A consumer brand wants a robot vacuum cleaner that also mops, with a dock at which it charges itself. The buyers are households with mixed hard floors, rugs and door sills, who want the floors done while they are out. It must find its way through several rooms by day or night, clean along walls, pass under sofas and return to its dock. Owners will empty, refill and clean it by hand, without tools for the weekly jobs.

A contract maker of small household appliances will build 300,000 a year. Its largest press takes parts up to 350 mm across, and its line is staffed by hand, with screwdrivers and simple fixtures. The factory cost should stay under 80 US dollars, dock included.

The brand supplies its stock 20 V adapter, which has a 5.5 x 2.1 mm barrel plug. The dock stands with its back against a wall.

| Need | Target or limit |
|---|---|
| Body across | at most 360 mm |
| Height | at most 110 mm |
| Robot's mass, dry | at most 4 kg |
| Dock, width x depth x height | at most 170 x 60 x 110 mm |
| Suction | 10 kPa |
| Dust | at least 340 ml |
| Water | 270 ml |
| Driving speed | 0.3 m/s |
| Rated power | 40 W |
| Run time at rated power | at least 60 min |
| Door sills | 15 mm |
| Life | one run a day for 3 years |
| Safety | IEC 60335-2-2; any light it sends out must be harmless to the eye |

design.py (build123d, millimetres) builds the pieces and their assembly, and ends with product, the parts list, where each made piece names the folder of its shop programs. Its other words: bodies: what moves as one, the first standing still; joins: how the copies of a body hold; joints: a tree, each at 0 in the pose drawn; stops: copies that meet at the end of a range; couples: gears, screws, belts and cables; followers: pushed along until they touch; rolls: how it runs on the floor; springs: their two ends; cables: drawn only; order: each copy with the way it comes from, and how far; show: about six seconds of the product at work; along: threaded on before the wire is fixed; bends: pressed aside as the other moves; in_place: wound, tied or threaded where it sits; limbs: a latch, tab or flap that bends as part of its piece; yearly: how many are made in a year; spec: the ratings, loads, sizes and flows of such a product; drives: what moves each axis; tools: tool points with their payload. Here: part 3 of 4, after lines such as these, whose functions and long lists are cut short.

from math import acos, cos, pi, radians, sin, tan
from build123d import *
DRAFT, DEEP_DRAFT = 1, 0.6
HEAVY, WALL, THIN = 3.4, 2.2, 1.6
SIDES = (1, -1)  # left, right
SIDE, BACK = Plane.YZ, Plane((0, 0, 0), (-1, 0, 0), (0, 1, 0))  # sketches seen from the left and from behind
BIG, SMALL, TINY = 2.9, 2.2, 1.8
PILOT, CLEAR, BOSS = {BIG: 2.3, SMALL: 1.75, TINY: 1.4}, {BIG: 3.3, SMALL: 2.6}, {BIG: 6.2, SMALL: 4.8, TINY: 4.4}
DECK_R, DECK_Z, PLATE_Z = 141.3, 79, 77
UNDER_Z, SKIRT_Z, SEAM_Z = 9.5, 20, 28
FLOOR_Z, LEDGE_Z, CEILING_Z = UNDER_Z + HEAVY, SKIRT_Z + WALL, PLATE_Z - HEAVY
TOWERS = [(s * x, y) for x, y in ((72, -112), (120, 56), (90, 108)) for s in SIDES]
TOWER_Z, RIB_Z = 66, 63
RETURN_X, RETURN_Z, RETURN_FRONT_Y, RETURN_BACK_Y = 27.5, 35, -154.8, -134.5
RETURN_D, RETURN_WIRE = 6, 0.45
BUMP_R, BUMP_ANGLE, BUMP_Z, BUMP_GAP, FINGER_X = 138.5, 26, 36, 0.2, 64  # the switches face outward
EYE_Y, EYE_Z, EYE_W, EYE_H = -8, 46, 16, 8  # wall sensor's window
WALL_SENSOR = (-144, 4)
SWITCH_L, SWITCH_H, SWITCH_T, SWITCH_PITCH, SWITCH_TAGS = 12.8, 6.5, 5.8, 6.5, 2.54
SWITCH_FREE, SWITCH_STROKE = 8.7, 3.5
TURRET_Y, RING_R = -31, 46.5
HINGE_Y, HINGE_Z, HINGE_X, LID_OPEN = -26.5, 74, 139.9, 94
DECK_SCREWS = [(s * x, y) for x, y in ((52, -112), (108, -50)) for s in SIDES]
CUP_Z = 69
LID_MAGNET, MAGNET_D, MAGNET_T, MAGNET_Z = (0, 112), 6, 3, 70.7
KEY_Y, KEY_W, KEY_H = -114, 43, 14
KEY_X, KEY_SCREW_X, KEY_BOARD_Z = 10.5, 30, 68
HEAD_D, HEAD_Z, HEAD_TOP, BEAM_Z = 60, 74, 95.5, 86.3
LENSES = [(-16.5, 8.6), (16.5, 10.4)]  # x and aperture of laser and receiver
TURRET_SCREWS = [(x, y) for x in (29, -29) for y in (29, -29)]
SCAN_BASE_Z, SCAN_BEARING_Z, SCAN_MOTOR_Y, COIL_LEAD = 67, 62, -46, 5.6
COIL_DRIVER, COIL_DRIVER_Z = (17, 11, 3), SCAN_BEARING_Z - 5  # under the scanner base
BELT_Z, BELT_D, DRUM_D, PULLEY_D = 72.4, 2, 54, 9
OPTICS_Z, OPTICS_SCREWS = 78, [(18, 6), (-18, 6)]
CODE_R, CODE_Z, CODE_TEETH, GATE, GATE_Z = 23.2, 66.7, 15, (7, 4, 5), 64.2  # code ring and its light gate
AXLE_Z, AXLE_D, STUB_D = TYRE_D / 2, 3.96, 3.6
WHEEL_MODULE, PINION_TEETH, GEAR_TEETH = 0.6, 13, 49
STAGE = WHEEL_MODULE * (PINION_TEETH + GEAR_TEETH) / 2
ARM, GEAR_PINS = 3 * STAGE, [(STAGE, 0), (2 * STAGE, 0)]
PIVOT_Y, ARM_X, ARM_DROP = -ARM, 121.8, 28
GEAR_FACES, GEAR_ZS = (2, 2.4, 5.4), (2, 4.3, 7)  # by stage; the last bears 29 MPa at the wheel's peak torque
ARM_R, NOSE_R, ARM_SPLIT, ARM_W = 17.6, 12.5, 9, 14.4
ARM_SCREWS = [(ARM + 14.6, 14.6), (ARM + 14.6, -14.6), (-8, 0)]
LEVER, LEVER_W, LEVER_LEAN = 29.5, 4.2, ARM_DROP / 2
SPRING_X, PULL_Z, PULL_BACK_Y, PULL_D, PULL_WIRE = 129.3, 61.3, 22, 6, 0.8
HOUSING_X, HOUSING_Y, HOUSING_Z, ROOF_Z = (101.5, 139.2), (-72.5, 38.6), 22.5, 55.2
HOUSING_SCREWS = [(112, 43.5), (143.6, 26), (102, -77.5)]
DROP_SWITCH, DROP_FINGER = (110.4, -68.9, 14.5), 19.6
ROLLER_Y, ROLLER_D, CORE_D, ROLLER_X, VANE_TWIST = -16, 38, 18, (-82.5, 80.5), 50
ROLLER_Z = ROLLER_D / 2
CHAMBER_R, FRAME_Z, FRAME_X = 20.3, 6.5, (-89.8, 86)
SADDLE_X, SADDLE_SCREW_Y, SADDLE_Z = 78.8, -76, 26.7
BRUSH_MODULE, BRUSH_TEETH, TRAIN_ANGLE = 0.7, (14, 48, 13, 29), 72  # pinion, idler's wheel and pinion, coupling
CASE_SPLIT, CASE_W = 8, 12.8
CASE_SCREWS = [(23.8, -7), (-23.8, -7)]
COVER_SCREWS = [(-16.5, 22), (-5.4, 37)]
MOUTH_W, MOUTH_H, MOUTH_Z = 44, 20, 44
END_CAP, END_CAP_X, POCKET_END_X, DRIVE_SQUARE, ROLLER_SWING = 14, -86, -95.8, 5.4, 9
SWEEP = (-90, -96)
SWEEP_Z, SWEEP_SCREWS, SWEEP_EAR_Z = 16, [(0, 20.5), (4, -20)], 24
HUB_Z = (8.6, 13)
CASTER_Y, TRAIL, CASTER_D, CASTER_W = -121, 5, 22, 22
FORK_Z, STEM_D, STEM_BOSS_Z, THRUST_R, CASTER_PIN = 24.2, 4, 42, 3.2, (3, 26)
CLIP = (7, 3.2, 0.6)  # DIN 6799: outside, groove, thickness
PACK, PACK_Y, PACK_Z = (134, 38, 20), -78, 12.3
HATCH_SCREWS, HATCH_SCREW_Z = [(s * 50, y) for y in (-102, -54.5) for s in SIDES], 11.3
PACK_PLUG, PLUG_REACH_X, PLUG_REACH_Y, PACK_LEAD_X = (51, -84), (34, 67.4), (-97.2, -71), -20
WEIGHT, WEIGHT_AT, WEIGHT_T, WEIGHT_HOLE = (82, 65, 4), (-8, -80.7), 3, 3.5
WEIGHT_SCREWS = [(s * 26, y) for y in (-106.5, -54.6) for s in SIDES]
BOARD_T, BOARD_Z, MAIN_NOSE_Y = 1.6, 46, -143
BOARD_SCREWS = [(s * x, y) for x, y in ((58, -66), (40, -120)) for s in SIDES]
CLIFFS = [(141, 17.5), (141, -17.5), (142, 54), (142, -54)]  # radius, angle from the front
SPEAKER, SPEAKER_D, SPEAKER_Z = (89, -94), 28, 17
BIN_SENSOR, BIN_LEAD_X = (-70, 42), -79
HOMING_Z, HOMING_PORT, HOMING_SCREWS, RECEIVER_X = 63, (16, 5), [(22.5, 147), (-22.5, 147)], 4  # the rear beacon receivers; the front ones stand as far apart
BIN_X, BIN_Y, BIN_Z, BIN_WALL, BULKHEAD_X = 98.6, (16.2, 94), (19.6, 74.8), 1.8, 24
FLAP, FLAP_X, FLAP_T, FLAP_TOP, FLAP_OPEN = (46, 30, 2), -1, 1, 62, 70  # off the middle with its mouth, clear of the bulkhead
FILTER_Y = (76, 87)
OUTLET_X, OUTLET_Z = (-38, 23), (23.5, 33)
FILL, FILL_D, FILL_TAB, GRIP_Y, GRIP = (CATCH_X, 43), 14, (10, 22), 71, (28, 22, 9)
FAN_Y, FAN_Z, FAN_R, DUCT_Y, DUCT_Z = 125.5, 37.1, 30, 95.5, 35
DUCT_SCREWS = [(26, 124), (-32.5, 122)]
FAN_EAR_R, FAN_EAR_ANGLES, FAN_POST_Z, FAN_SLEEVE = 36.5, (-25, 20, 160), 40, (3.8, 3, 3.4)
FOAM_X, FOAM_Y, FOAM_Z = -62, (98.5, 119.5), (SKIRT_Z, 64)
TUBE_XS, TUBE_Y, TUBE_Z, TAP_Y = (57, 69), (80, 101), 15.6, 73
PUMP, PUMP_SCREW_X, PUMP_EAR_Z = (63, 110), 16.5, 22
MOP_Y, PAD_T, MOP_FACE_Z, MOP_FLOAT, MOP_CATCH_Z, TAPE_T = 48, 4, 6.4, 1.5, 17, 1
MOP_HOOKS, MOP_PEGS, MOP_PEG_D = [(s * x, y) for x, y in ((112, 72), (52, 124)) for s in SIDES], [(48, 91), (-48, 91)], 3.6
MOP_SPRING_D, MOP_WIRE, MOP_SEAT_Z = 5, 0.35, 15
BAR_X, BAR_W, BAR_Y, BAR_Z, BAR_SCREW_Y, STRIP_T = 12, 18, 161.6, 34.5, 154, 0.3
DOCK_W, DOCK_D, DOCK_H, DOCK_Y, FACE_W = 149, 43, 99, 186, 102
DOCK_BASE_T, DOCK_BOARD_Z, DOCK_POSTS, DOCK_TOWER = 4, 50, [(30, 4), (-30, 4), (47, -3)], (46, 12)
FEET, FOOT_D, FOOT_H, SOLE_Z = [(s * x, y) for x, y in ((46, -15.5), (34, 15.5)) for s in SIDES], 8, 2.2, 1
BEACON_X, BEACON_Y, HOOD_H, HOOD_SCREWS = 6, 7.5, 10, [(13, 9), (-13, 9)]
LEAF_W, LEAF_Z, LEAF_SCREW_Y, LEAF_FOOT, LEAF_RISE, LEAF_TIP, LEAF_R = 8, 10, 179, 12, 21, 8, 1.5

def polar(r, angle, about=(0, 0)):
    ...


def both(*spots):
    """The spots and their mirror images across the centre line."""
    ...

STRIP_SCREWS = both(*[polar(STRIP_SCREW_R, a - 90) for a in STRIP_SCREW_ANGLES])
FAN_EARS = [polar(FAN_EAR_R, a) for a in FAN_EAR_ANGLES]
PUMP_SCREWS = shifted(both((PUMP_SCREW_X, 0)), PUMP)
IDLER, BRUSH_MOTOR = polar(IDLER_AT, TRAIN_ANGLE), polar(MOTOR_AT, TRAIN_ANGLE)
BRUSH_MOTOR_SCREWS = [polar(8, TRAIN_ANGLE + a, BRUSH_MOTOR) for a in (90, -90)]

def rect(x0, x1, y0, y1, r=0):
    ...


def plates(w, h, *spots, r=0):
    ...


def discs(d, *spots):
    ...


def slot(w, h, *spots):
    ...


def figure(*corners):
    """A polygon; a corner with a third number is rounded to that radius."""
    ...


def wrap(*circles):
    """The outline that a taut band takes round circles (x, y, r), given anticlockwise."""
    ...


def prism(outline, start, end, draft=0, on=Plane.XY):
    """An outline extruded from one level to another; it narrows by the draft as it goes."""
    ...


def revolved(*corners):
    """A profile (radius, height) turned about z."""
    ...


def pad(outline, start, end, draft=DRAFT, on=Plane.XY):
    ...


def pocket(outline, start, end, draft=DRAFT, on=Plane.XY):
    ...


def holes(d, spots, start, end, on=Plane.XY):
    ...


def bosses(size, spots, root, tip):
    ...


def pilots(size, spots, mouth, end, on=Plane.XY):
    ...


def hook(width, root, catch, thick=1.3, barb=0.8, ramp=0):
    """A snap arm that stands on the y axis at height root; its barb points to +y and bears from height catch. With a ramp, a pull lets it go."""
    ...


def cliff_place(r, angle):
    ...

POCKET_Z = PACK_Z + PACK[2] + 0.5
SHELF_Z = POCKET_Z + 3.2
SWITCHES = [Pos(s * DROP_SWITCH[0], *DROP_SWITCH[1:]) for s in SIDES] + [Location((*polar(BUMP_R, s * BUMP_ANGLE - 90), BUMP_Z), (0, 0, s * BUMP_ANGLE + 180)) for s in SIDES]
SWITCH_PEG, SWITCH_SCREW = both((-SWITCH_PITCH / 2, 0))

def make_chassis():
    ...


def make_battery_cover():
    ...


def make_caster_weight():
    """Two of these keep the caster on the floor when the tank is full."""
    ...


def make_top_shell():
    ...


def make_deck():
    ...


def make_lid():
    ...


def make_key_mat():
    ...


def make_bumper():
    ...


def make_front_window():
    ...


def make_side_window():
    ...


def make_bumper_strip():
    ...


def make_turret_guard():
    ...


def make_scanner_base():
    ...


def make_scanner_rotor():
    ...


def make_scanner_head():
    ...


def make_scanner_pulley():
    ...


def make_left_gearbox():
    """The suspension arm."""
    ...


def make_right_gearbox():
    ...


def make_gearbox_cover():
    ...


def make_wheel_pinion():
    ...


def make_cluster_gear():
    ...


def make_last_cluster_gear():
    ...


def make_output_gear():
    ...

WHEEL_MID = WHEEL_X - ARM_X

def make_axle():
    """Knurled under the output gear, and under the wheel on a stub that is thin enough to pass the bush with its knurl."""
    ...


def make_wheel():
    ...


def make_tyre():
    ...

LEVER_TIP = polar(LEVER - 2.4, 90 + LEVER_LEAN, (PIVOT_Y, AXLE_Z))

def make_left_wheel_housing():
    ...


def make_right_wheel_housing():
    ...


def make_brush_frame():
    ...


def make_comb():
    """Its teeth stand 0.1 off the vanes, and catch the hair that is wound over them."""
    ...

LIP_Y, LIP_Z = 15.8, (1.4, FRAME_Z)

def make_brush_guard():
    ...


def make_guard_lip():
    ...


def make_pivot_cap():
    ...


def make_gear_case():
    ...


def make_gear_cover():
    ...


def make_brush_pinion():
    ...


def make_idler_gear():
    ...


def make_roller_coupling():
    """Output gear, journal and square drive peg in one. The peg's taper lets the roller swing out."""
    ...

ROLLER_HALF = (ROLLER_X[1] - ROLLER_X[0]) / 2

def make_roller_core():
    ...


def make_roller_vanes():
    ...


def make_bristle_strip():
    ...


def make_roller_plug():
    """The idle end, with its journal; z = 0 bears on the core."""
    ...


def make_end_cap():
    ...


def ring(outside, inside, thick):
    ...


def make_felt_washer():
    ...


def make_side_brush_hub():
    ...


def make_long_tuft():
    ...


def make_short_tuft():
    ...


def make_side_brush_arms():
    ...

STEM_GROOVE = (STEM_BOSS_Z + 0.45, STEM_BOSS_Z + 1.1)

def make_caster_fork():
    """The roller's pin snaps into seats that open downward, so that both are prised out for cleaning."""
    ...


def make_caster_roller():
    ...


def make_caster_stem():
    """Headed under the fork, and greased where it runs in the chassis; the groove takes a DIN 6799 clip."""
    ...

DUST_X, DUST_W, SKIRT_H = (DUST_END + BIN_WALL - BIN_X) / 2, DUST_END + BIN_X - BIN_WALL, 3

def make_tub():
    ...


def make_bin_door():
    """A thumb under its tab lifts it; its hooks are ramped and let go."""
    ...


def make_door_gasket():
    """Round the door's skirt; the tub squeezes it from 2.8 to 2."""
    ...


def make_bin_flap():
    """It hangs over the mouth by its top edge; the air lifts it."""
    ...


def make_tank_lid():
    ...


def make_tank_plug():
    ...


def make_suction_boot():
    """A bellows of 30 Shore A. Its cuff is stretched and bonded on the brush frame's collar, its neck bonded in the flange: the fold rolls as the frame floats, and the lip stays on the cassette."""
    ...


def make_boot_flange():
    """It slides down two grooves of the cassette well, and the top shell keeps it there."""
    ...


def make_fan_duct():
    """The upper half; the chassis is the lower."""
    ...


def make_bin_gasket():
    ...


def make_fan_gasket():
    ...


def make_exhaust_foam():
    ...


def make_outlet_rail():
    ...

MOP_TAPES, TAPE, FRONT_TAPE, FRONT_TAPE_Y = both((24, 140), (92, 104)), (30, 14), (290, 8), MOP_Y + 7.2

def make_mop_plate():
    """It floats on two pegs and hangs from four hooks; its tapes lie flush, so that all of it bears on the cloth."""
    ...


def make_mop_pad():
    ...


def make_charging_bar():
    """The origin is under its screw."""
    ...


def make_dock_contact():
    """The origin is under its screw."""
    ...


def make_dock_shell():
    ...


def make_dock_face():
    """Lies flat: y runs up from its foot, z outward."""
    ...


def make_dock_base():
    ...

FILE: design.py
def make_beacon_hood():
    """Two walls cut the three beams into a left zone, a middle one 12 degrees wide, and a right one."""
    roof, front, back = HOOD_H - THIN, DOCK_OUTLINE[0][1], BEACON_Y + 4.5
    with BuildPart() as hood:
        pad(rect(-HOOD_SCREWS[0][0] - 4, HOOD_SCREWS[0][0] + 4, front, back + 1, 2), roof, HOOD_H, 0)
        pad(plates(1.5, back - front - 0.5, *both((BEACON_X / 2, (back + front) / 2))), roof, 0, DEEP_DRAFT)
        pad(rect(-HOOD_SCREWS[0][0], HOOD_SCREWS[0][0], back - THIN, back), roof, 0, DEEP_DRAFT)
        bosses(BIG, HOOD_SCREWS, roof, 0)
        pilots(BIG, HOOD_SCREWS, 0, roof + 0.2)
    return hood.part


# Boards, bare
MAIN_OUTLINE = [(-65, -60), (65, -60), (65, -122), (46, -133), (18, -133), (18, MAIN_NOSE_Y), (-18, MAIN_NOSE_Y), (-18, -133), (-46, -133), (-65, -122)]
KEY_OUTLINE = [(-36, -13), (36, -13), (36, 13), (-36, 13)]
DOCK_OUTLINE = [(-38, -14), (38, -14), (44, -8), (69, -8), (69, 8), (55, 8), (53, 4.6), (38, 4.6), (38, 17.5), (-38, 17.5)]
KEY_HOLES = both((KEY_SCREW_X, 0))


def board(outline, screws, size):
    with BuildPart() as laminate:
        pad(figure(*outline), 0, BOARD_T, 0)
        holes(CLEAR[size], screws, 0, BOARD_T)
    return laminate.part


def make_main_board():
    return board(MAIN_OUTLINE, BOARD_SCREWS, BIG)


def make_key_board():
    return board(KEY_OUTLINE, KEY_HOLES, SMALL)


def make_dock_board():
    return board(DOCK_OUTLINE, DOCK_POSTS + HOOD_SCREWS, BIG)


PULL_FRONT_Y = LEVER_TIP[0] + LEVER_W / 2 + 0.9


def make_wheel_spring():
    return ring(PULL_D, PULL_D - 2 * PULL_WIRE, PULL_BACK_Y - PULL_FRONT_Y)


def make_bumper_spring():
    return ring(RETURN_D, RETURN_D - 2 * RETURN_WIRE, RETURN_BACK_Y - RETURN_FRONT_Y)


def make_mop_spring():
    return ring(MOP_SPRING_D, MOP_SPRING_D - 2 * MOP_WIRE, MOP_SEAT_Z - MOP_FACE_Z)


# Bought parts, by their outer shapes and mountings
def screw(d, length, head, high, point):
    with BuildPart() as part:
        add(revolved((0, -length), (d / 2 - point * 0.5, -length), (d / 2, point - length), (d / 2, 0), (head / 2, 0), (head / 2, high * 0.5), (head * 0.32, high), (0, high)))
        for turn in (0, 90):
            pocket(Rot(0, 0, turn) * plates(head * 0.5, head * 0.12), high, high * 0.4, 0)
    return part.part


def tapping_screw(d, length):
    return screw(d, length, round(1.9 * d, 1), round(0.83 * d, 1), 0.8 * d)


def machine_screw(d, length):
    return screw(d, length, 2 * d, round(0.82 * d, 1), 0.12 * d)


def dowel(d, length):
    with BuildPart() as pin:
        pad(discs(d), 0, length, 0)
        chamfer(pin.edges().filter_by(GeomType.CIRCLE), 0.2)
    return pin.part


def make_e_clip():
    with BuildPart() as clip:
        add(ring(*CLIP))
        pocket(rect(-1.35, 1.35, 0, 5), 0, 1, 0)
    return clip.part


def motor_can(d, length, boss, boss_h, shaft, screws, thread):
    """A brushed motor; its front lies on z = 0, its screw holes along x."""
    with BuildPart() as can:
        pad(discs(d), 0, 2.5 - length, 0)
        fillet(can.edges().group_by(Axis.Z)[-1], 0.8)
        pad(discs(d - 1), 2.5 - length, -length, 0)
        pad(discs(boss), 0, boss_h, 0)
        pad(plates(0.4, 2.4, *both((d / 3, 0))), -length, -length - 2.5, 0)
        holes(shaft + 0.05, [(0, 0)], -length, boss_h)
        holes(thread, both((screws, 0)), 0, -3)
    return can.part


def motor_shaft(d, back, front):
    with BuildPart() as shaft:
        pad(discs(d), -back, front, 0)
        chamfer(shaft.edges().filter_by(GeomType.CIRCLE), 0.2)
    return shaft.part


WHEEL_MOTOR_L, BRUSH_MOTOR_L, SCAN_MOTOR_L = 30.8, 37.8, 12.3


def make_encoder_board():
    with BuildPart() as hall:
        add(ring(22, 4, 1))
        pocket(plates(0.4, 2.4, *both((24.4 / 3, 0))), 0, 1, 0)
        pad(plates(3, 1.4, (0, 7.6), (0, -7.6)), 0, -3.5, 0)
    return hall.part


def make_switch_case():
    with BuildPart() as case:
        pad(rect(-SWITCH_L / 2, SWITCH_L / 2, -1.5, SWITCH_H - 1.5, 0.4), 0, SWITCH_T, 0)
        holes(2, both((SWITCH_PITCH / 2, 0)), 0, SWITCH_T)
        holes(1.7, [(0, SWITCH_T / 2)], 0.4, SWITCH_H, BACK)
        pad(plates(0.5, 1.2, *[(x, SWITCH_T / 2) for x in (-SWITCH_TAGS, SWITCH_TAGS)]), -1.5, -5, 0, BACK)
    return case.part


def make_switch_plunger():
    with BuildPart() as plunger:
        pad(discs(1.6, (0, SWITCH_T / 2)), SWITCH_FREE - 4.6, SWITCH_FREE, 0, BACK)
        fillet(plunger.edges().group_by(Axis.Y)[-1], 0.3)
    return plunger.part


def make_side_gearmotor():
    with BuildPart() as unit:
        pad(discs(32), SWEEP_Z, SWEEP_Z + 14, 0)
        pad(discs(12), SWEEP_Z, HUB_Z[1] + 0.8, 0)
        pad(discs(24.4, (2, 2)), SWEEP_Z + 14, SWEEP_Z + 33, 0)
        pad(plates(0.4, 2.4, (10, 2), (-6, 2)), SWEEP_Z + 33, SWEEP_Z + 36, 0)
        for x, y in SWEEP_SCREWS:
            pad(wrap((x, y, 3.5), (x / 2, y / 2, 5)), SWEEP_EAR_Z, SWEEP_EAR_Z + 2, 0)
        holes(CLEAR[BIG], SWEEP_SCREWS, SWEEP_Z, SWEEP_EAR_Z + 2)
        holes(7.3, [(0, 0)], HUB_Z[1], SWEEP_Z + 8)
    return unit.part


def make_side_output():
    with BuildPart() as shaft:
        pad(discs(7.2), HUB_Z[1] + 0.1, SWEEP_Z + 7.9, 0)
        pad(plates(5, 5, r=0.5), HUB_Z[0] + 3, HUB_Z[1] + 0.1, 0)
        holes(2, [(0, 0)], HUB_Z[0], SWEEP_Z + 2)
    return shaft.part


def make_fan_case():
    """Scroll with the inlet below and the outlet toward -x; motor and driver on top."""
    with BuildPart() as case:
        pad(discs(2 * FAN_R), 0, 18, 0)
        fillet(case.edges().filter_by(GeomType.CIRCLE), 3)
        pad(rect(FOAM_X + 5, 0, 3 - FAN_R, -7), 1, 17, 0)
        for x, y in FAN_EARS:
            pad(wrap((x, y, 4.6), (x * 0.7, y * 0.7, 6)), FAN_POST_Z - FAN_Z + 1.2, FAN_POST_Z - FAN_Z + 2.8, 0)
        holes(5.6, FAN_EARS, 0, 18)
        pad(discs(30), 18, 29, 0)
        pad(wrap((15, 6, 5), (-15, 6, 5), (0, -15, 5)), 29, 30.6, 0)
        pad(plates(10, 5, (0, 8)), 30.6, 34.6, 0)
        holes(2 * FAN_R - 4, [(0, 0)], 2, 16)
        pocket(rect(FOAM_X, 0, 4.6 - FAN_R, -8.6), 2.6, 15.4, 0)
        holes(28, [(0, 0)], 0, 2)
        holes(3.05, [(0, 0)], 16, 28)
    return case.part


def make_impeller():
    with BuildPart() as impeller:
        pad(discs(46), 13.6, 15, 0)
        add(Pos(0, 0, 3) * ring(46, 26, 1))
        pad(discs(3), 13, 27.9, 0)
        pad(discs(9), 13.6, 8, 15)
        add([Rot(0, 0, a) * prism(figure((12, 3), (21.5, -6.5), (22, -5.6), (12.6, 3.6)), 4, 13.6) for a in range(0, 360, 40)])
    return impeller.part


def make_grommet():
    with BuildPart() as grommet:
        add(revolved((FAN_SLEEVE[0] / 2, 0), (3.9, 0), (3.9, 1.2), (2.8, 1.2), (2.8, 2.8), (3.9, 2.8), (3.9, 3.6), (FAN_SLEEVE[0] / 2, 3.6)))
    return grommet.part


def make_pump():
    ports = [(PUMP[0] - x, TUBE_Z) for x in TUBE_XS]
    with BuildPart() as pump:
        pad(plates(24, 16, r=5), FLOOR_Z + 1, 32, 0)
        chamfer(pump.edges().group_by(Axis.Z)[0], 1)
        pad(discs(15.5), 32, 52, 0)
        pad(plates(0.4, 2, *both((5, 0))), 52, 54, 0)
        pad(slot(2 * PUMP_SCREW_X + 7, 7), PUMP_EAR_Z, PUMP_EAR_Z + 2, 0)
        holes(CLEAR[BIG], both((PUMP_SCREW_X, 0)), 0, 32)
        pad(discs(3.2, *ports), -8, -14, 0, BACK)
        holes(1.6, ports, -14, 0, BACK)
        pocket(plates(TUBE_XS[1] - TUBE_XS[0] + 2, 3), TUBE_Z - 1, TUBE_Z + 3, 0)
    return pump.part


def make_tank_valve():
    """It buttons into the tank's floor from below: bead inside, flange outside, tapered nose in the rail's socket, bill pointing down."""
    with BuildPart() as valve:
        add(revolved((0.6, -2.6), (1.1, -2.6), (2.5, 0), (2.7, 0), (2.7, -3), (3.2, -3), (4.05, -2.3), (4.05, -0.9), (5.8, -0.9), (5.8, 0), (4.05, 0), (4.05, BIN_WALL), (4.6, BIN_WALL),
                     (3.5, BIN_WALL + 1.4), (2.3, BIN_WALL + 1.4), (2, 0.4)))
    return valve.part


FILTER_H, FILTER_T, PLEATS_W, PLEATS_Z = BIN_Z[1] - BIN_Z[0] - BIN_WALL - SKIRT_H, FILTER_Y[1] - FILTER_Y[0], 116, 2.2


def make_filter():
    pleats = [(x, 0.4 * FILTER_T * (-1) ** k) for k, x in enumerate(range(-PLEATS_W // 2, PLEATS_W // 2 + 1, 4))]
    with BuildPart() as element:
        pad(figure(*[(x, y - 0.5) for x, y in pleats], *[(x, y + 0.5) for x, y in pleats[::-1]]), PLEATS_Z, FILTER_H - PLEATS_Z, 0)
    return element.part


def make_filter_frame():
    """Foam, squeezed all round between tub and door."""
    squeeze = 0.8
    head = DUST_W / 2 + squeeze
    foot = head - FILTER_H * tan(radians(DEEP_DRAFT))
    with BuildPart() as frame:
        pad(figure((-foot, -squeeze), (foot, -squeeze), (head, FILTER_H + squeeze), (-head, FILTER_H + squeeze)), -FILTER_T / 2, FILTER_T / 2, 0, BACK)
        pocket(plates(PLEATS_W, FILTER_T + 1), PLEATS_Z, FILTER_H - PLEATS_Z, 0)
    return frame.part


def make_battery():
    with BuildPart() as pack:
        pad(plates(PACK[1], PACK[2], (0, PACK[2] / 2), r=8), -PACK[0] / 2, PACK[0] / 2, 0, SIDE)
    return pack.part


def make_speaker():
    with BuildPart() as speaker:
        add(revolved((0, 1.4), (5, 1.4), (SPEAKER_D / 2 - 1.6, 0.4), (SPEAKER_D / 2 - 1.6, 0), (SPEAKER_D / 2, 0), (SPEAKER_D / 2, 2.4), (8, 3), (8, 5), (0, 5)))
    return speaker.part


def make_cliff_sensor():
    with BuildPart() as sensor:
        pad(plates(9.6, 7), 15.8, LEDGE_Z + 5, 0)
        pad(plates(17, 9), LEDGE_Z + 5, LEDGE_Z + 6.4, 0)
        pad(plates(9.6, 9), LEDGE_Z, LEDGE_Z + 5, 0)
        holes(3, both((2.4, 0)), 15.8, 17)
        for s in SIDES:
            add(Location((s * 7, 0, 0), (0, 0, -90 * s)) * hook(4, LEDGE_Z + 5, SKIRT_Z - 0.05, 0.9, 0.6))
    return sensor.part


def make_wall_sensor():
    with BuildPart() as sensor:
        pad(rect(-4, 4, EYE_Y - WALL_SENSOR[1] - 7, EYE_Y - WALL_SENSOR[1] + 7, 1), 0, 8, 0)
        pad(wrap((0, 0, 3.5), (0, -6, 3.5)), 0, 2, 0)
        holes(CLEAR[BIG], [(0, 0)], 0, 2)
        holes(3, [(EYE_Y - WALL_SENSOR[1] + s * 3, 4) for s in SIDES], -4, -3, SIDE)
    return sensor.part


def make_rear_receiver():
    """Two receivers in one case, each at the bottom of a well of its own."""
    w, h = HOMING_PORT
    with BuildPart() as unit:
        pad(rect(-11, 11, 144, 155, 1), HOMING_Z - 3.5, HOMING_Z + 3.5, 0)
        pad(wrap(*[(x, y, 3) for x, y in HOMING_SCREWS]), HOMING_Z, HOMING_Z + 2, 0)
        pad(slot(w - 0.6, h - 0.6, (0, HOMING_Z)), 155, 159, 0, BACK)
        holes(3.2, both((RECEIVER_X, HOMING_Z)), 156, 159, BACK)
        holes(CLEAR[SMALL], HOMING_SCREWS, HOMING_Z, HOMING_Z + 2)
    return unit.part

def make_light_gate():
    with BuildPart() as gate:
        pad(plates(*GATE[:2]), 0, GATE[2], 0)
        pocket(plates(2.6, GATE[1]), CODE_Z - GATE_Z - 0.6, GATE[2], 0)
    return gate.part


def make_foot():
    with BuildPart() as foot:
        add(revolved((0, 0), (FOOT_D / 2, 0), (FOOT_D / 2 - 0.6, -FOOT_H), (0, -FOOT_H)))
    return foot.part


def block(w, d, h):
    with BuildPart() as part:
        pad(plates(w, d, r=1), 0, h, 0)
    return part.part


def make_coil_driver():
    """Its photodiode stands in the scanner base's bore, and looks up at the head."""
    with BuildPart() as driver:
        add(block(*COIL_DRIVER))
        pad(discs(4.7), COIL_DRIVER[2], COIL_DRIVER[2] + 5, 0)
        fillet(driver.edges().group_by(Axis.Z)[-1], 1.5)
    return driver.part


def make_range_module():
    with BuildPart() as module:
        pad(discs(50) & rect(-30, 30, -16, 18), OPTICS_Z, OPTICS_Z + BOARD_T, 0)
        pad(rect(-20, 20, -13, 1), OPTICS_Z + BOARD_T, BEAM_Z + 5, 0)
        for x, d in LENSES:
            pad(discs(d - 2.6, (-x, BEAM_Z)), -5, -16, 0, BACK)
        holes(CLEAR[SMALL], OPTICS_SCREWS, OPTICS_Z, BEAM_Z)
    return module.part


def make_lens():
    with BuildPart() as lens:
        add(revolved((0, 0), (2.8, 0), (2.8, 0.6), (1.6, 1.4), (0, 1.7)))
    return lens.part


def make_belt():
    with BuildPart() as belt:
        path = wrap((0, 0, (DRUM_D + BELT_D) / 2), (0, SCAN_MOTOR_Y, (PULLEY_D + BELT_D) / 2 + 0.1)).wire()
        with BuildSketch(Plane(path @ 0, z_dir=path % 0)):
            Circle(BELT_D / 2)
        sweep(path=path)
    return belt.part


# Places
def facing(origin, z_dir, x_dir=(0, 1, 0)):
    return Plane(origin, x_dir=x_dir, z_dir=z_dir).location


def down(spots, z):
    """Screws whose heads bear at height z and whose points are below."""
    return [Location((x, y, z)) for x, y in spots]


def up(spots, z):
    return [Location((x, y, z), (180, 0, 0)) for x, y in spots]


ARMS = [facing((s * ARM_X, PIVOT_Y, AXLE_Z), (s, 0, 0)) for s in SIDES]
WHEEL_MOTORS = [arm * Rot(0, 0, 90) for arm in ARMS]
FRAME, TURRET, SWEEPER, CASTER, FAN, DOCK = Pos(0, ROLLER_Y), Pos(0, TURRET_Y), Pos(SWEEP), Pos(0, CASTER_Y), Pos(0, FAN_Y, FAN_Z), Pos(0, DOCK_Y)
CASE = facing((FRAME_X[1], ROLLER_Y, ROLLER_Z), (1, 0, 0))
ROLLER = facing((sum(ROLLER_X) / 2, ROLLER_Y, ROLLER_Z), (1, 0, 0))
IDLE_END = facing((END_CAP_X, ROLLER_Y, ROLLER_Z), (1, 0, 0))
ROLLER_MOTOR = CASE * Pos(BRUSH_MOTOR) * Rot(0, 0, TRAIN_ANGLE + 90)
SCAN_MOTOR = TURRET * Pos(0, SCAN_MOTOR_Y, SCAN_BASE_Z)
FILTER = Pos(DUST_X, sum(FILTER_Y) / 2, BIN_Z[0] + BIN_WALL)
CASTER_AXLE = (0, CASTER_Y + TRAIL, CASTER_D / 2)
FLAP_Z, FLAP_HINGE_Z = FLAP_TOP - FLAP[1] / 2, MOUTH_Z + MOUTH_H / 2 + 2
FLAP_Y = BIN_Y[0] + BIN_WALL + (BIN_Z[1] - FLAP_Z) * tan(radians(DEEP_DRAFT))
REARWARD = dict(z_dir=(0, 1, 0), x_dir=(1, 0, 0))

# Sockets on the main board: place, turn, pins. The battery's hangs below it.
SOCKETS = {"battery": (*PACK_PLUG, 90, 7), "charge": (60, -89.5, 90, 2), "left sensors": (60, -102, 90, 6), "speaker": (60, -113.5, 90, 2), "left wheel": (43, -65, 0, 6),
           "roller": (30, -65, 0, 2), "pump": (22, -65, 0, 3), "rear receiver": (12, -64.5, 0, 4), "fan": (-27, -65, 0, 4), "right wheel": (-43, -65, 0, 6), "scanner": (-60, -78, 90, 7),
           "side brush": (-60, -89.5, 90, 2), "right sensors": (-60, -101, 90, 6), "wall and bin": (-60, -115, 90, 4), "keys": (0, -129, 0, 5)}
SOCKET_PITCH = {"ZH": 1.5, "PH": 2, "XH": 2.5}  # JST series of 1, 2 and 3 A a pin; sockets that take the same plug have the same pin-out
SERIES = {**dict.fromkeys(SOCKETS, "PH"), **dict.fromkeys(("battery", "charge", "fan"), "XH"), **dict.fromkeys(("left sensors", "right sensors", "wall and bin", "scanner", "speaker"), "ZH")}
KEY_SOCKET, DOCK_SOCKET = (0, 8), (0, 14.4)

if __name__ == "__main__":
    big_screw, small_screw, long_screw = tapping_screw(BIG, 9.5), tapping_screw(SMALL, 6.5), tapping_screw(SMALL, 13)
    motor_screw, hub_screw, roller_motor_screw = machine_screw(2, 4), machine_screw(2, 6), machine_screw(2.5, 4)
    gearbox_cover, wheel_pinion, first_cluster, last_cluster, output_gear = make_gearbox_cover(), make_wheel_pinion(), make_cluster_gear(), make_last_cluster_gear(), make_output_gear()
    axle, wheel, tyre, gear_pin = make_axle(), make_wheel(), make_tyre(), dowel(2, 14)
    wheel_motor, wheel_shaft = motor_can(24.4, WHEEL_MOTOR_L, 6.2, 1.5, 2, 8.5, 2), motor_shaft(2, WHEEL_MOTOR_L + 5, 6)
    switch_case, plunger, cliff_sensor, bristles = make_switch_case(), make_switch_plunger(), make_cliff_sensor(), make_bristle_strip()
    assembly = Compound(children=[
        Location() * make_chassis(),  # Chassis-1
        Location() * make_top_shell(),  # Top shell-1
        Location() * make_deck(),  # Deck-1
        Location() * make_lid(),  # Lid-1
        *[facing((s * (HINGE_X - 7.6), HINGE_Y, HINGE_Z), (s, 0, 0)) * dowel(2, 12) for s in SIDES],  # Hinge pin
        *[Pos(*LID_MAGNET, z) * ring(MAGNET_D, 0, MAGNET_T) for z in (MAGNET_Z, PLATE_Z - MAGNET_T)],  # Lid magnet
        *[at * big_screw for at in up(TOWERS, TOWER_Z)],  # Shell screw
        *[at * small_screw for at in up(DECK_SCREWS, CUP_Z)],  # Deck screw
        Pos(0, KEY_Y) * make_key_mat(),  # Key mat-1
        Pos(0, KEY_Y, KEY_BOARD_Z) * make_key_board(),  # Key board-1
        *[at * small_screw for at in up(both((KEY_SCREW_X, KEY_Y)), KEY_BOARD_Z)],  # Key board screw
        Location() * make_bumper(),  # Bumper-1
        Location() * make_front_window(),  # Front window-1
        Location() * make_side_window(),  # Side window-1
        Location() * make_bumper_strip(),  # Bumper strip-1
        *[at * long_screw for at in up(STRIP_SCREWS, SKIRT_Z)],  # Strip screw
        *[facing((s * RETURN_X, RETURN_FRONT_Y, RETURN_Z), **REARWARD) * make_bumper_spring() for s in SIDES],  # Bumper spring
        *[at * switch_case for at in SWITCHES],  # Switch
        *[at * plunger for at in SWITCHES],  # Switch plunger
        *[at * Pos(*SWITCH_SCREW, SWITCH_T) * tapping_screw(TINY, 10) for at in SWITCHES],  # Switch screw
        TURRET * make_turret_guard(),  # Turret guard-1
        TURRET * make_scanner_base(),  # Scanner base-1
        *[TURRET * at * big_screw for at in up(TURRET_SCREWS, SCAN_BASE_Z)],  # Turret screw
        TURRET * Pos(0, 0, SCAN_BEARING_Z) * ring(32, 24.2, 7),  # Scanner bearing outer-1
        TURRET * Pos(0, 0, SCAN_BEARING_Z) * ring(23.8, 20, 7),  # Scanner bearing inner-1
        TURRET * make_scanner_rotor(),  # Scanner rotor-1
        TURRET * make_scanner_head(),  # Scanner head-1
        TURRET * make_range_module(),  # Range module-1
        *[TURRET * facing((x, -16, BEAM_Z), (0, -1, 0), (1, 0, 0)) * make_lens() for x, _ in LENSES],  # Lens
        *[TURRET * at * small_screw for at in down(OPTICS_SCREWS, OPTICS_Z + BOARD_T)],  # Optics screw
        TURRET * Pos(0, 0, SCAN_BEARING_Z - 0.6) * ring(12, 8.05, 6),  # Fixed coil-1
        TURRET * Pos(0, 0, SCAN_BEARING_Z + 1) * ring(16.35, 13, 5),  # Turning coil-1
        TURRET * Pos(0, 0, COIL_DRIVER_Z) * make_coil_driver(),  # Coil driver-1
        TURRET * Pos(-CODE_R, 0, GATE_Z) * make_light_gate(),  # Light gate-1
        SCAN_MOTOR * motor_can(24.4, SCAN_MOTOR_L, 6, 1.2, 2, 8.5, 2),  # Scanner motor-1
        SCAN_MOTOR * motor_shaft(2, 10, 7.4),  # Scanner motor shaft-1
        *[SCAN_MOTOR * at * motor_screw for at in down(both((8.5, 0)), 2)],  # Scanner motor screw
        TURRET * Pos(0, SCAN_MOTOR_Y, BELT_Z) * make_scanner_pulley(),  # Scanner pulley-1
        TURRET * Pos(0, 0, BELT_Z) * make_belt(),  # Belt-1
        Location() * make_left_wheel_housing(),  # Left wheel housing-1
        Location() * make_right_wheel_housing(),  # Right wheel housing-1
        *[at * big_screw for at in down(both(*HOUSING_SCREWS), HOUSING_Z + WALL)],  # Housing screw
        ARMS[0] * make_left_gearbox(),  # Left gearbox-1
        ARMS[1] * make_right_gearbox(),  # Right gearbox-1
        *[arm * gearbox_cover for arm in ARMS],  # Gearbox cover
        *[arm * at * small_screw for arm in ARMS for at in down(ARM_SCREWS, ARM_SPLIT + THIN)],  # Gearbox screw
        *[at * wheel_motor for at in WHEEL_MOTORS],  # Wheel motor
        *[at * wheel_shaft for at in WHEEL_MOTORS],  # Wheel motor shaft
        *[at * Pos(0, 0, -WHEEL_MOTOR_L - 1.6) * make_encoder_board() for at in WHEEL_MOTORS],  # Encoder board
        *[at * Pos(0, 0, -WHEEL_MOTOR_L - 4.8) * ring(12, 2, 2) for at in WHEEL_MOTORS],  # Encoder magnet
        *[motor * at * motor_screw for motor in WHEEL_MOTORS for at in down(both((8.5, 0)), THIN)],  # Wheel motor screw
        *[arm * Pos(0, 0, GEAR_ZS[0] - 0.2) * wheel_pinion for arm in ARMS],  # Wheel pinion
        *[arm * Pos(*GEAR_PINS[0], GEAR_ZS[0]) * first_cluster for arm in ARMS],  # Cluster gear
        *[arm * Pos(*GEAR_PINS[1], GEAR_ZS[1]) * last_cluster for arm in ARMS],  # Last cluster gear
        *[arm * at * gear_pin for arm in ARMS for at in down(GEAR_PINS, 0.1)],  # Gear pin
        *[arm * Pos(ARM, 0, GEAR_ZS[2]) * output_gear for arm in ARMS],  # Output gear
        *[arm * Pos(ARM, 0, 0) * axle for arm in ARMS],  # Axle
        *[arm * Pos(ARM, 0, -8) * ring(8, 4, 8) for arm in ARMS],  # Axle bush
        *[arm * Pos(ARM, 0, WHEEL_MID) * wheel for arm in ARMS],  # Wheel
        *[arm * Pos(ARM, 0, WHEEL_MID) * tyre for arm in ARMS],  # Tyre
        *[facing((s * SPRING_X, PULL_FRONT_Y, PULL_Z), **REARWARD) * make_wheel_spring() for s in SIDES],  # Wheel spring
        CASTER * make_caster_fork(),  # Caster fork-1
        CASTER * make_caster_stem(),  # Caster stem-1
        CASTER * Pos(0, 0, STEM_GROOVE[0]) * make_e_clip(),  # Caster clip-1
        facing(CASTER_AXLE, (1, 0, 0)) * make_caster_roller(),  # Caster roller-1
        facing(CASTER_AXLE, (1, 0, 0)) * Pos(0, 0, -CASTER_PIN[1] / 2) * dowel(*CASTER_PIN),  # Caster pin-1
        FRAME * make_brush_frame(),  # Brush frame-1
        FRAME * make_comb(),  # Comb-1
        FRAME * make_brush_guard(),  # Brush guard-1
        facing((sum(ROLLER_X) / 2, ROLLER_Y + LIP_Y, sum(LIP_Z) / 2), **REARWARD) * make_guard_lip(),  # Guard lip-1
        *[at * make_pivot_cap() for at in down(both((SADDLE_X, SADDLE_SCREW_Y)), SADDLE_Z)],  # Pivot cap
        *[at * big_screw for at in down(both((SADDLE_X, SADDLE_SCREW_Y)), SADDLE_Z + 2)],  # Pivot screw
        CASE * make_gear_case(),  # Gear case-1
        CASE * make_gear_cover(),  # Gear cover-1
        *[CASE * at * small_screw for at in down(CASE_SCREWS, THIN)],  # Case screw
        *[CASE * at * small_screw for at in down(COVER_SCREWS, CASE_SPLIT + THIN)],  # Gear cover screw
        ROLLER_MOTOR * motor_can(27.7, BRUSH_MOTOR_L, 10, 2, 2.3, 8, 2.5),  # Roller motor-1
        ROLLER_MOTOR * motor_shaft(2.3, 36, 10.8),  # Roller motor shaft-1
        *[CASE * at * roller_motor_screw for at in down(BRUSH_MOTOR_SCREWS, THIN - 0.2)],  # Roller motor screw
        CASE * Location((*BRUSH_MOTOR, 6.6), (0, 0, TRAIN_ANGLE + 180 / BRUSH_TEETH[0])) * make_brush_pinion(),  # Brush pinion-1
        CASE * Location((*IDLER, 2.2), (0, 0, TRAIN_ANGLE)) * make_idler_gear(),  # Idler gear-1
        CASE * Pos(*IDLER, 0.3) * dowel(2, 12),  # Idler pin-1
        CASE * make_roller_coupling(),  # Roller coupling-1
        CASE * Pos(0, 0, -3) * ring(16, 10.9, 5),  # Roller bearing outer-1
        CASE * Pos(0, 0, -3) * ring(10.5, 8, 5),  # Roller bearing inner-1
        ROLLER * make_roller_core(),  # Roller core-1
        ROLLER * make_roller_vanes(),  # Roller vanes-1
        *[ROLLER * Rot(0, 0, a) * bristles for a in (0, 180)],  # Bristle strip
        ROLLER * Pos(0, 0, -ROLLER_HALF) * make_roller_plug(),  # Roller plug-1
        *[ROLLER * Pos(0, 0, z) * make_felt_washer() for z in (ROLLER_HALF, -ROLLER_HALF - 3.5)],  # Felt washer
        IDLE_END * make_end_cap(),  # End cap-1
        IDLE_END * Pos(0, 0, -4) * ring(8, 4, 4),  # Roller bush-1
        facing((0, 0, MOUTH_Z), **REARWARD) * make_suction_boot(),  # Suction boot-1
        Location() * make_boot_flange(),  # Boot flange-1
        SWEEPER * make_side_gearmotor(),  # Side gearmotor-1
        SWEEPER * make_side_output(),  # Side gearmotor shaft-1
        *[SWEEPER * at * big_screw for at in down(SWEEP_SCREWS, SWEEP_EAR_Z + 2)],  # Gearmotor screw
        SWEEPER * make_side_brush_hub(),  # Side brush hub-1
        SWEEPER * make_side_brush_arms(),  # Side brush arms-1
        SWEEPER * make_long_tuft(),  # Long tuft-1
        SWEEPER * make_short_tuft(),  # Short tuft-1
        up([SWEEP], HUB_Z[0] + 1.7)[0] * hub_screw,  # Side brush screw-1
        Location() * make_tub(),  # Cassette tub-1
        Location() * make_bin_door(),  # Bin door-1
        Pos(0, 0, BIN_Z[1] - SKIRT_H) * make_door_gasket(),  # Door gasket-1
        Location((FLAP_X, FLAP_Y, FLAP_Z), (DEEP_DRAFT - 90, 0, 0)) * make_bin_flap(),  # Bin flap-1
        Location() * make_tank_lid(),  # Tank lid-1
        Pos(*FILL, BIN_Z[1] - 0.2) * make_tank_plug(),  # Tank plug-1
        Pos(TUBE_XS[1], TAP_Y, BIN_Z[0]) * make_tank_valve(),  # Tank valve-1
        FILTER * make_filter(),  # Filter-1
        FILTER * make_filter_frame(),  # Filter frame-1
        Pos(*BIN_SENSOR, BIN_Z[0]) * ring(MAGNET_D, 0, MAGNET_T),  # Bin magnet-1
        Pos(*BIN_SENSOR, FLOOR_Z) * block(10, 14, 5),  # Bin sensor-1
        Location() * make_fan_duct(),  # Fan duct-1
        *[at * big_screw for at in down(DUCT_SCREWS, LEDGE_Z)],  # Duct screw
        facing((sum(OUTLET_X) / 2, DUCT_Y - 3, sum(OUTLET_Z) / 2), **REARWARD) * make_bin_gasket(),  # Bin gasket-1
        Pos(0, FAN_Y, DUCT_Z) * make_fan_gasket(),  # Fan gasket-1
        FAN * make_fan_case(),  # Fan-1
        FAN * make_impeller(),  # Impeller-1
        *[Pos(0, FAN_Y) * at * make_grommet() for at in down(FAN_EARS, FAN_POST_Z)],  # Fan grommet
        *[Pos(0, FAN_Y) * at * ring(*FAN_SLEEVE) for at in down(FAN_EARS, FAN_POST_Z)],  # Grommet sleeve
        *[Pos(0, FAN_Y) * at * big_screw for at in down(FAN_EARS, FAN_POST_Z + FAN_SLEEVE[2])],  # Fan screw
        facing((FOAM_X - 5, sum(FOAM_Y) / 2, sum(FOAM_Z) / 2), (1, 0, 0)) * make_exhaust_foam(),  # Exhaust foam-1
        Location() * make_outlet_rail(),  # Outlet rail-1
        Pos(PUMP) * make_pump(),  # Pump-1
        *[at * big_screw for at in down(PUMP_SCREWS, PUMP_EAR_Z + 2)],  # Pump screw
        *[facing((x, TUBE_Y[0], TUBE_Z), **REARWARD) * ring(5, 3, TUBE_Y[1] - TUBE_Y[0]) for x in TUBE_XS],  # Water tube
        Location() * make_mop_plate(),  # Mop plate-1
        *[at * make_mop_spring() for at in down(MOP_PEGS, MOP_FACE_Z)],  # Mop spring
        *[at * block(*TAPE, TAPE_T) for at in down(MOP_TAPES, PAD_T)],  # Mop tape
        Pos(0, FRONT_TAPE_Y, PAD_T) * block(*FRONT_TAPE, TAPE_T),  # Mop front tape-1
        Location() * make_mop_pad(),  # Mop pad-1
        Pos(0, PACK_Y, PACK_Z) * make_battery(),  # Battery-1
        Location() * make_battery_cover(),  # Battery cover-1
        *[at * small_screw for at in up(HATCH_SCREWS, HATCH_SCREW_Z)],  # Battery cover screw
        *[Pos(*WEIGHT_AT, SHELF_Z + k * WEIGHT_T) * make_caster_weight() for k in (0, 1)],  # Caster weight
        *[at * tapping_screw(BIG, 13) for at in down(WEIGHT_SCREWS, SHELF_Z + 2 * WEIGHT_T)],  # Weight screw
        Pos(0, 0, BOARD_Z) * make_main_board(),  # Main board-1
        *[at * big_screw for at in down(BOARD_SCREWS, BOARD_Z + BOARD_T)],  # Board screw
        *[cliff_place(*at) * cliff_sensor for at in CLIFFS],  # Cliff sensor
        Pos(*WALL_SENSOR, EYE_Z - 4) * make_wall_sensor(),  # Wall sensor-1
        Pos(*WALL_SENSOR, EYE_Z - 2) * big_screw,  # Wall sensor screw-1
        Location() * make_rear_receiver(),  # Rear receiver-1
        *[at * small_screw for at in up(HOMING_SCREWS, HOMING_Z)],  # Receiver screw
        Pos(*SPEAKER, SPEAKER_Z) * make_speaker(),  # Speaker-1
        *[at * make_charging_bar() for at in down(both((BAR_X, BAR_SCREW_Y)), BAR_Z)],  # Charging bar
        *[at * small_screw for at in down(both((BAR_X, BAR_SCREW_Y)), BAR_Z + STRIP_T)],  # Bar screw
        DOCK * make_dock_base(),  # Dock base-1
        DOCK * make_dock_shell(),  # Dock shell-1
        DOCK * Location((0, -DOCK_D / 2, DOCK_BASE_T + 0.05), (90 - DEEP_DRAFT, 0, 0)) * make_dock_face(),  # Dock face-1
        DOCK * Pos(0, 0, DOCK_BOARD_Z) * make_dock_board(),  # Dock board-1
        *[DOCK * at * big_screw for at in down(DOCK_POSTS, DOCK_BOARD_Z + BOARD_T)],  # Dock board screw
        DOCK * Pos(0, 0, DOCK_BOARD_Z + BOARD_T) * make_beacon_hood(),  # Beacon hood-1
        *[DOCK * at * big_screw for at in up(HOOD_SCREWS, DOCK_BOARD_Z)],  # Hood screw
        *[DOCK * at * big_screw for at in up(both(DOCK_TOWER), DOCK_H - 14)],  # Dock screw
        *[DOCK * at * make_foot() for at in down(FEET, FOOT_H)],  # Dock foot
        *[at * make_dock_contact() for at in down(both((BAR_X, LEAF_SCREW_Y)), LEAF_Z)],  # Dock contact
        *[at * small_screw for at in down(both((BAR_X, LEAF_SCREW_Y)), LEAF_Z + STRIP_T)],  # Contact screw
    ])


def made(name, material, finish, **more):
    return {name: {"folder": name.lower().replace(" ", "_"), "material": material, "finish": finish, **more}}


def bought(what, finish, grams, *names, **more):
    return {name: {"bought": what, "finish": finish, "grams": grams, **more} for name in names}


def standard(what, *names):
    return {name: {"bought": what} for name in names}


def tapped(d, pitch, x):
    return [{"male": False, "d": d, "pitch": pitch, "from": [s * x, 0, 0], "to": [s * x, 0, -3]} for s in SIDES]


def copies(name, *numbers):
    return [f"{name}-{n}" for n in numbers]


def all_of(name, count):
    return copies(name, *range(1, count + 1))


def put(names, way=None, travel=100):
    step = {"put": names if isinstance(names, list) else [names]}
    return {**step, "from": list(way), "travel": travel} if way else step


def swing_in(name):
    """The roller goes onto its drive peg at a slant, and its idle end swings up into the frame."""
    back, drop = polar(5.2, 180 + ROLLER_SWING)
    return {"put": [name], "turn": {"at": [ROLLER_X[1], ROLLER_Y, ROLLER_Z - 6], "axis": [0, 1, 0], "angle": -ROLLER_SWING}, "path": [[back, 0, drop], [0, 0, -50]]}


def group(name, *steps):
    return {"group": name, "steps": list(steps)}


def hinge(name, on, at, axis, **more):
    return {"name": name, "type": "hinge", "on": on, "moves": name, "at": list(at), "axis": list(axis), **more}


def slide(name, at, axis, travel, **more):
    return {"name": name, "type": "slide", "on": "body", "moves": name, "at": list(at), "axis": list(axis), "range": [0, travel], **more}


X, Y, ABOVE, BELOW, AHEAD = (1, 0, 0), (0, 1, 0), (0, 0, 1), (0, 0, -1), (0, -1, 0)
RUN = 300
HANDS = [("left", 1, 1), ("right", -1, 2)]  # name, side, number of its copies
SHELL, GLOSS, INNER, GEARS, NYLON, SMOKE = "#2c2c2e plastic", "#232325 glossy plastic", "#1e1e20 plastic", "white plastic", "#e8e0c8 plastic", "#070708 glossy plastic"
WHEEL_MOTOR = "brushed DC motor 370, 14.4 V 5 W, 5400 rpm, knurled shaft, with 8-pole Hall encoder"
ROLLER_DRIVE = "brushed DC motor 385, 14.4 V 12 W, 11400 rpm, knurled shaft"
SCAN_DRIVE = "flat spindle motor RF-300, 5 V 0.4 W, 1600 rpm, knurled shaft"
SIDE_DRIVE = "brushed DC gear motor 14.4 V 2 W, 40:1, 200 rpm"
BLOWER = "brushless fan motor with impeller and scroll, 14.4 V 30 W, 50000 rpm, 10 kPa, with driver and sleeved grommets"
MICROSWITCH = "snap-action detector switch with pin plunger, 30 V 0.1 A, 3.5 mm travel, trips at 0.8"
ELEMENT = "pleated filter E11 in a foam frame, 122 x 52 x 11"
MOP_TAPE_COPIES = ["Mop front tape-1", *all_of("Mop tape", 4)]
RANGER = "laser triangulation range module 5 V 0.8 W, class 1, with rectifier and regulator"


def wheel_bodies(hand, n):
    pair, three = (2 * n - 1, 2 * n), range(3 * n - 2, 3 * n + 1)
    return {f"{hand} arm": [f"{hand.title()} gearbox-1", f"Gearbox cover-{n}", f"Wheel motor-{n}", f"Encoder board-{n}", f"Axle bush-{n}", *copies("Gear pin", *pair),
                            *copies("Wheel motor screw", *pair), *copies("Gearbox screw", *three)],
            f"{hand} rotor": [f"Wheel motor shaft-{n}", f"Encoder magnet-{n}", f"Wheel pinion-{n}"],
            f"{hand} first gear": [f"Cluster gear-{n}"], f"{hand} second gear": [f"Last cluster gear-{n}"],
            f"{hand} wheel": [f"Wheel-{n}", f"Tyre-{n}", f"Axle-{n}", f"Output gear-{n}"],
            f"{hand} drop switch": [f"Switch plunger-{n}"], f"{hand} bump switch": [f"Switch plunger-{n + 2}"]}


def on_switch(k, x, y):
    """A point in the middle plane of a switch."""
    return tuple((SWITCHES[k] * Pos(x, y, SWITCH_T / 2)).position)


def wheel_joints(hand, s, n):
    trains = [hinge(f"{hand} {name}", f"{hand} arm", (s * ARM_X, PIVOT_Y + k * STAGE, AXLE_Z), X) for k, name in enumerate(("rotor", "first gear", "second gear", "wheel"))]
    return [hinge(f"{hand} arm", "body", (s * ARM_X, PIVOT_Y, AXLE_Z), (-1, 0, 0), range=[0, ARM_DROP], lifted=True), *trains,
            slide(f"{hand} drop switch", on_switch(n - 1, 0, SWITCH_FREE), AHEAD, SWITCH_STROKE),
            slide(f"{hand} bump switch", on_switch(n + 1, 0, SWITCH_FREE), (*polar(1, 90 + s * BUMP_ANGLE), 0), SWITCH_STROKE)]


def wheel_couples(hand, n):
    shafts = [f"{hand} {name}" for name in ("rotor", "first gear", "second gear", "wheel")]
    gears = [f"Wheel pinion-{n}", f"Cluster gear-{n}", f"Last cluster gear-{n}", f"Output gear-{n}"]
    return [{"follows": shafts[k], "drive": shafts[k + 1], "ratio": -GEAR_TEETH / PINION_TEETH, "between": gears[k:k + 2]} for k in (2, 1, 0)]


def wheel_joins(hand, n):
    box = f"{hand.title()} gearbox-1"
    return [[f"Wheel pinion-{n}", f"Wheel motor shaft-{n}", "press"], [f"Axle bush-{n}", box, "press"], [f"Output gear-{n}", f"Axle-{n}", "press"], [f"Wheel-{n}", f"Axle-{n}", "press"],
            [f"Tyre-{n}", f"Wheel-{n}", "overmould"], *[[pin, half, "press"] for pin in copies("Gear pin", 2 * n - 1, 2 * n) for half in (box, f"Gearbox cover-{n}")]]


def wheel_steps(hand, s, n):
    out, inward, pair = (s, 0, 0), (-s, 0, 0), (2 * n - 1, 2 * n)
    return [group(f"{hand} wheel", put(f"Wheel-{n}"), put(f"Tyre-{n}", out, 20)),
            group(f"{hand} arm", put(f"{hand.title()} gearbox-1"), put(f"Axle bush-{n}", inward, 20),
                  put([f"{name}-{n}" for name in ("Wheel motor", "Wheel motor shaft", "Encoder board", "Encoder magnet")], inward, 40), put(copies("Wheel motor screw", *pair), out, 20),
                  put(f"Wheel pinion-{n}", out, 20), put(copies("Gear pin", *pair), out, 20), put(f"Axle-{n}", out, 40), put(f"Cluster gear-{n}", out, 20),
                  put(f"Last cluster gear-{n}", out, 20), put(f"Output gear-{n}", out, 20), put(f"Gearbox cover-{n}", out, 20),
                  put(copies("Gearbox screw", *range(3 * n - 2, 3 * n + 1)), out, 20), put(f"@{hand} wheel", inward, 50)),
            put(f"@{hand} arm", ABOVE), put(f"{hand.title()} wheel housing-1", ABOVE), put(copies("Housing screw", n, n + 2, n + 4), ABOVE), put(f"Wheel spring-{n}", ABOVE, 30)]


def lead(d, colour, *points):
    """A cable through points on the robot's body; a point on another link is (link, x, y, z)."""
    stations = [(p[0], Vector(p[1:])) if isinstance(p[0], str) else ("body", Vector(p)) for p in points]
    ways = [(stations[min(k + 1, len(stations) - 1)][1] - stations[max(k - 1, 0)][1]).normalized() for k in range(len(stations))]
    return {"d": d, "finish": f"{colour} plastic", "through": [[link, list(at), list(way)] for (link, at), way in zip(stations, ways)]}


def plug(name, pin):
    """Where a lead leaves its socket on the main board."""
    x, y, turn, pins = SOCKETS[name]
    spot = polar((pin - (pins + 1) / 2) * SOCKET_PITCH[SERIES[name]], turn, (x, y))
    return (*spot, BOARD_Z + BOARD_T + 0.3), (*spot, BOARD_Z + 7)


def aft(s, x, z):
    """The way over a wheel housing and round the cassette well."""
    return [(s * 100, -77, z + 0.5), (s * 124, -73.5, z), (s * x, -58, z), (s * x, -20, z), (s * x, 24, z), (s * 124, 41, z), (s * 110, 54, z - 2), (s * 105, 72, z - 4), (s * 104.5, 91, z - 5),
            (s * 92, 100, z - 6)]


def pair(d, *routes):
    return [lead(d, colour, *route) for colour, route in zip(("red", "black"), routes)]


def twin(d, socket, pins, way, tags):
    """Two cores side by side, from their pins on the main board to their tags."""
    marks = [Vector(p) for p in (plug(socket, pins[0])[1], *way, tags[0])]
    across = [(b - a).cross(Vector(ABOVE)).normalized() * 0.55 * d for a, b in zip(marks, marks[2:])]
    return pair(d, *[[*plug(socket, pin), *[tuple(Vector(p) + v * s) for p, v in zip(way, across)], tag] for s, pin, tag in zip(SIDES, pins, tags)])


def side_leads(hand, s, n):
    """Wheel motor with encoder, drop switch, bumper switch and two cliff sensors of one side."""
    sensors, wheel, arm, top, tail = f"{hand} sensors", f"{hand} wheel", f"{hand} arm", LEDGE_Z + 6.4, ARM_X - WHEEL_MOTOR_L
    near, far = [(s * r * sin(radians(a)), -r * cos(radians(a))) for r, a in CLIFFS[::2]]
    return [*pair(1.2, [*plug(wheel, 1), (s * 53, -64.5, 60.5), (s * 64, -62, 59), (s * 78, -57.5, 48), (arm, s * (tail - 2.3), PIVOT_Y, AXLE_Z + 8)],
                  [*plug(wheel, 2), (s * 53, -63, 60.5), (s * 64, -60.5, 59), (s * 77, -55, 46), (s * 82, -55, 32), (arm, s * (tail - 2.3), PIVOT_Y, AXLE_Z - 8)]),
            lead(1.2, "grey", *plug(wheel, 4.5), (s * 53, -66, 60.5), (s * 64, -63.5, 59), (s * 79, -61, 47), (arm, s * (tail - 1.6), PIVOT_Y - 6, AXLE_Z + 7)),
            *twin(0.8, sensors, (6, 4), [(s * 67, -96, 59.5), (s * 88, -84, 53), (s * 105, -79, 36), (s * 109, -76, 23)],
                  [(s * (DROP_SWITCH[0] + x), DROP_SWITCH[1] - 5, DROP_SWITCH[2] + 3.3) for x in (-SWITCH_TAGS, SWITCH_TAGS)]),
            *twin(0.8, sensors, (3, 4), [(s * 65, -102.5, 58), (s * 70, -103, 52), (s * 67, -105.5, 43), (s * 63, -112, 39.5)],
                  [on_switch(n + 1, -s * x, -5) for x in (-SWITCH_TAGS, SWITCH_TAGS)]),
            lead(1.4, "yellow", *plug(sensors, 4.5), (s * 67, -99.5, 58.5), (s * 90, -89, 55), (s * 108, -86, 44), (*far, top)),
            lead(1.4, "yellow", *plug(sensors, 1.5), (s * 55.5, -110, 60), (s * 53, -124, 58), (s * 50, -134.5, 49), (s * 45, -135, 38), (*near, top))]

def pack_lead(k, colour):
    """The cores lie side by side in the roof's groove, and are long enough for the pack to come out before it is unplugged."""
    x, y, bed = PACK_PLUG[0], PACK_PLUG[1] + SOCKET_PITCH[SERIES["battery"]] * k, (PACK_PLUG[1] + 1.4 * k, POCKET_Z + 0.5)
    return lead(1.3, colour, (x, y, BOARD_Z - 0.3), (x, y, 38.5), (x - 5, y, 34), (x - 16, *bed), (10, *bed), (PACK_LEAD_X + 5, *bed), (PACK_LEAD_X, bed[0], PACK_Z + PACK[2] - 0.3))


def scanner_loop(inward, z):
    return [(inward - 54, -85, z), (inward - 52, -106, z), (inward - 45, inward - 122, z), (-32 - inward, inward - 123, z), (-25 - inward, -108, z), (-24 - inward, -88, z - 1)]
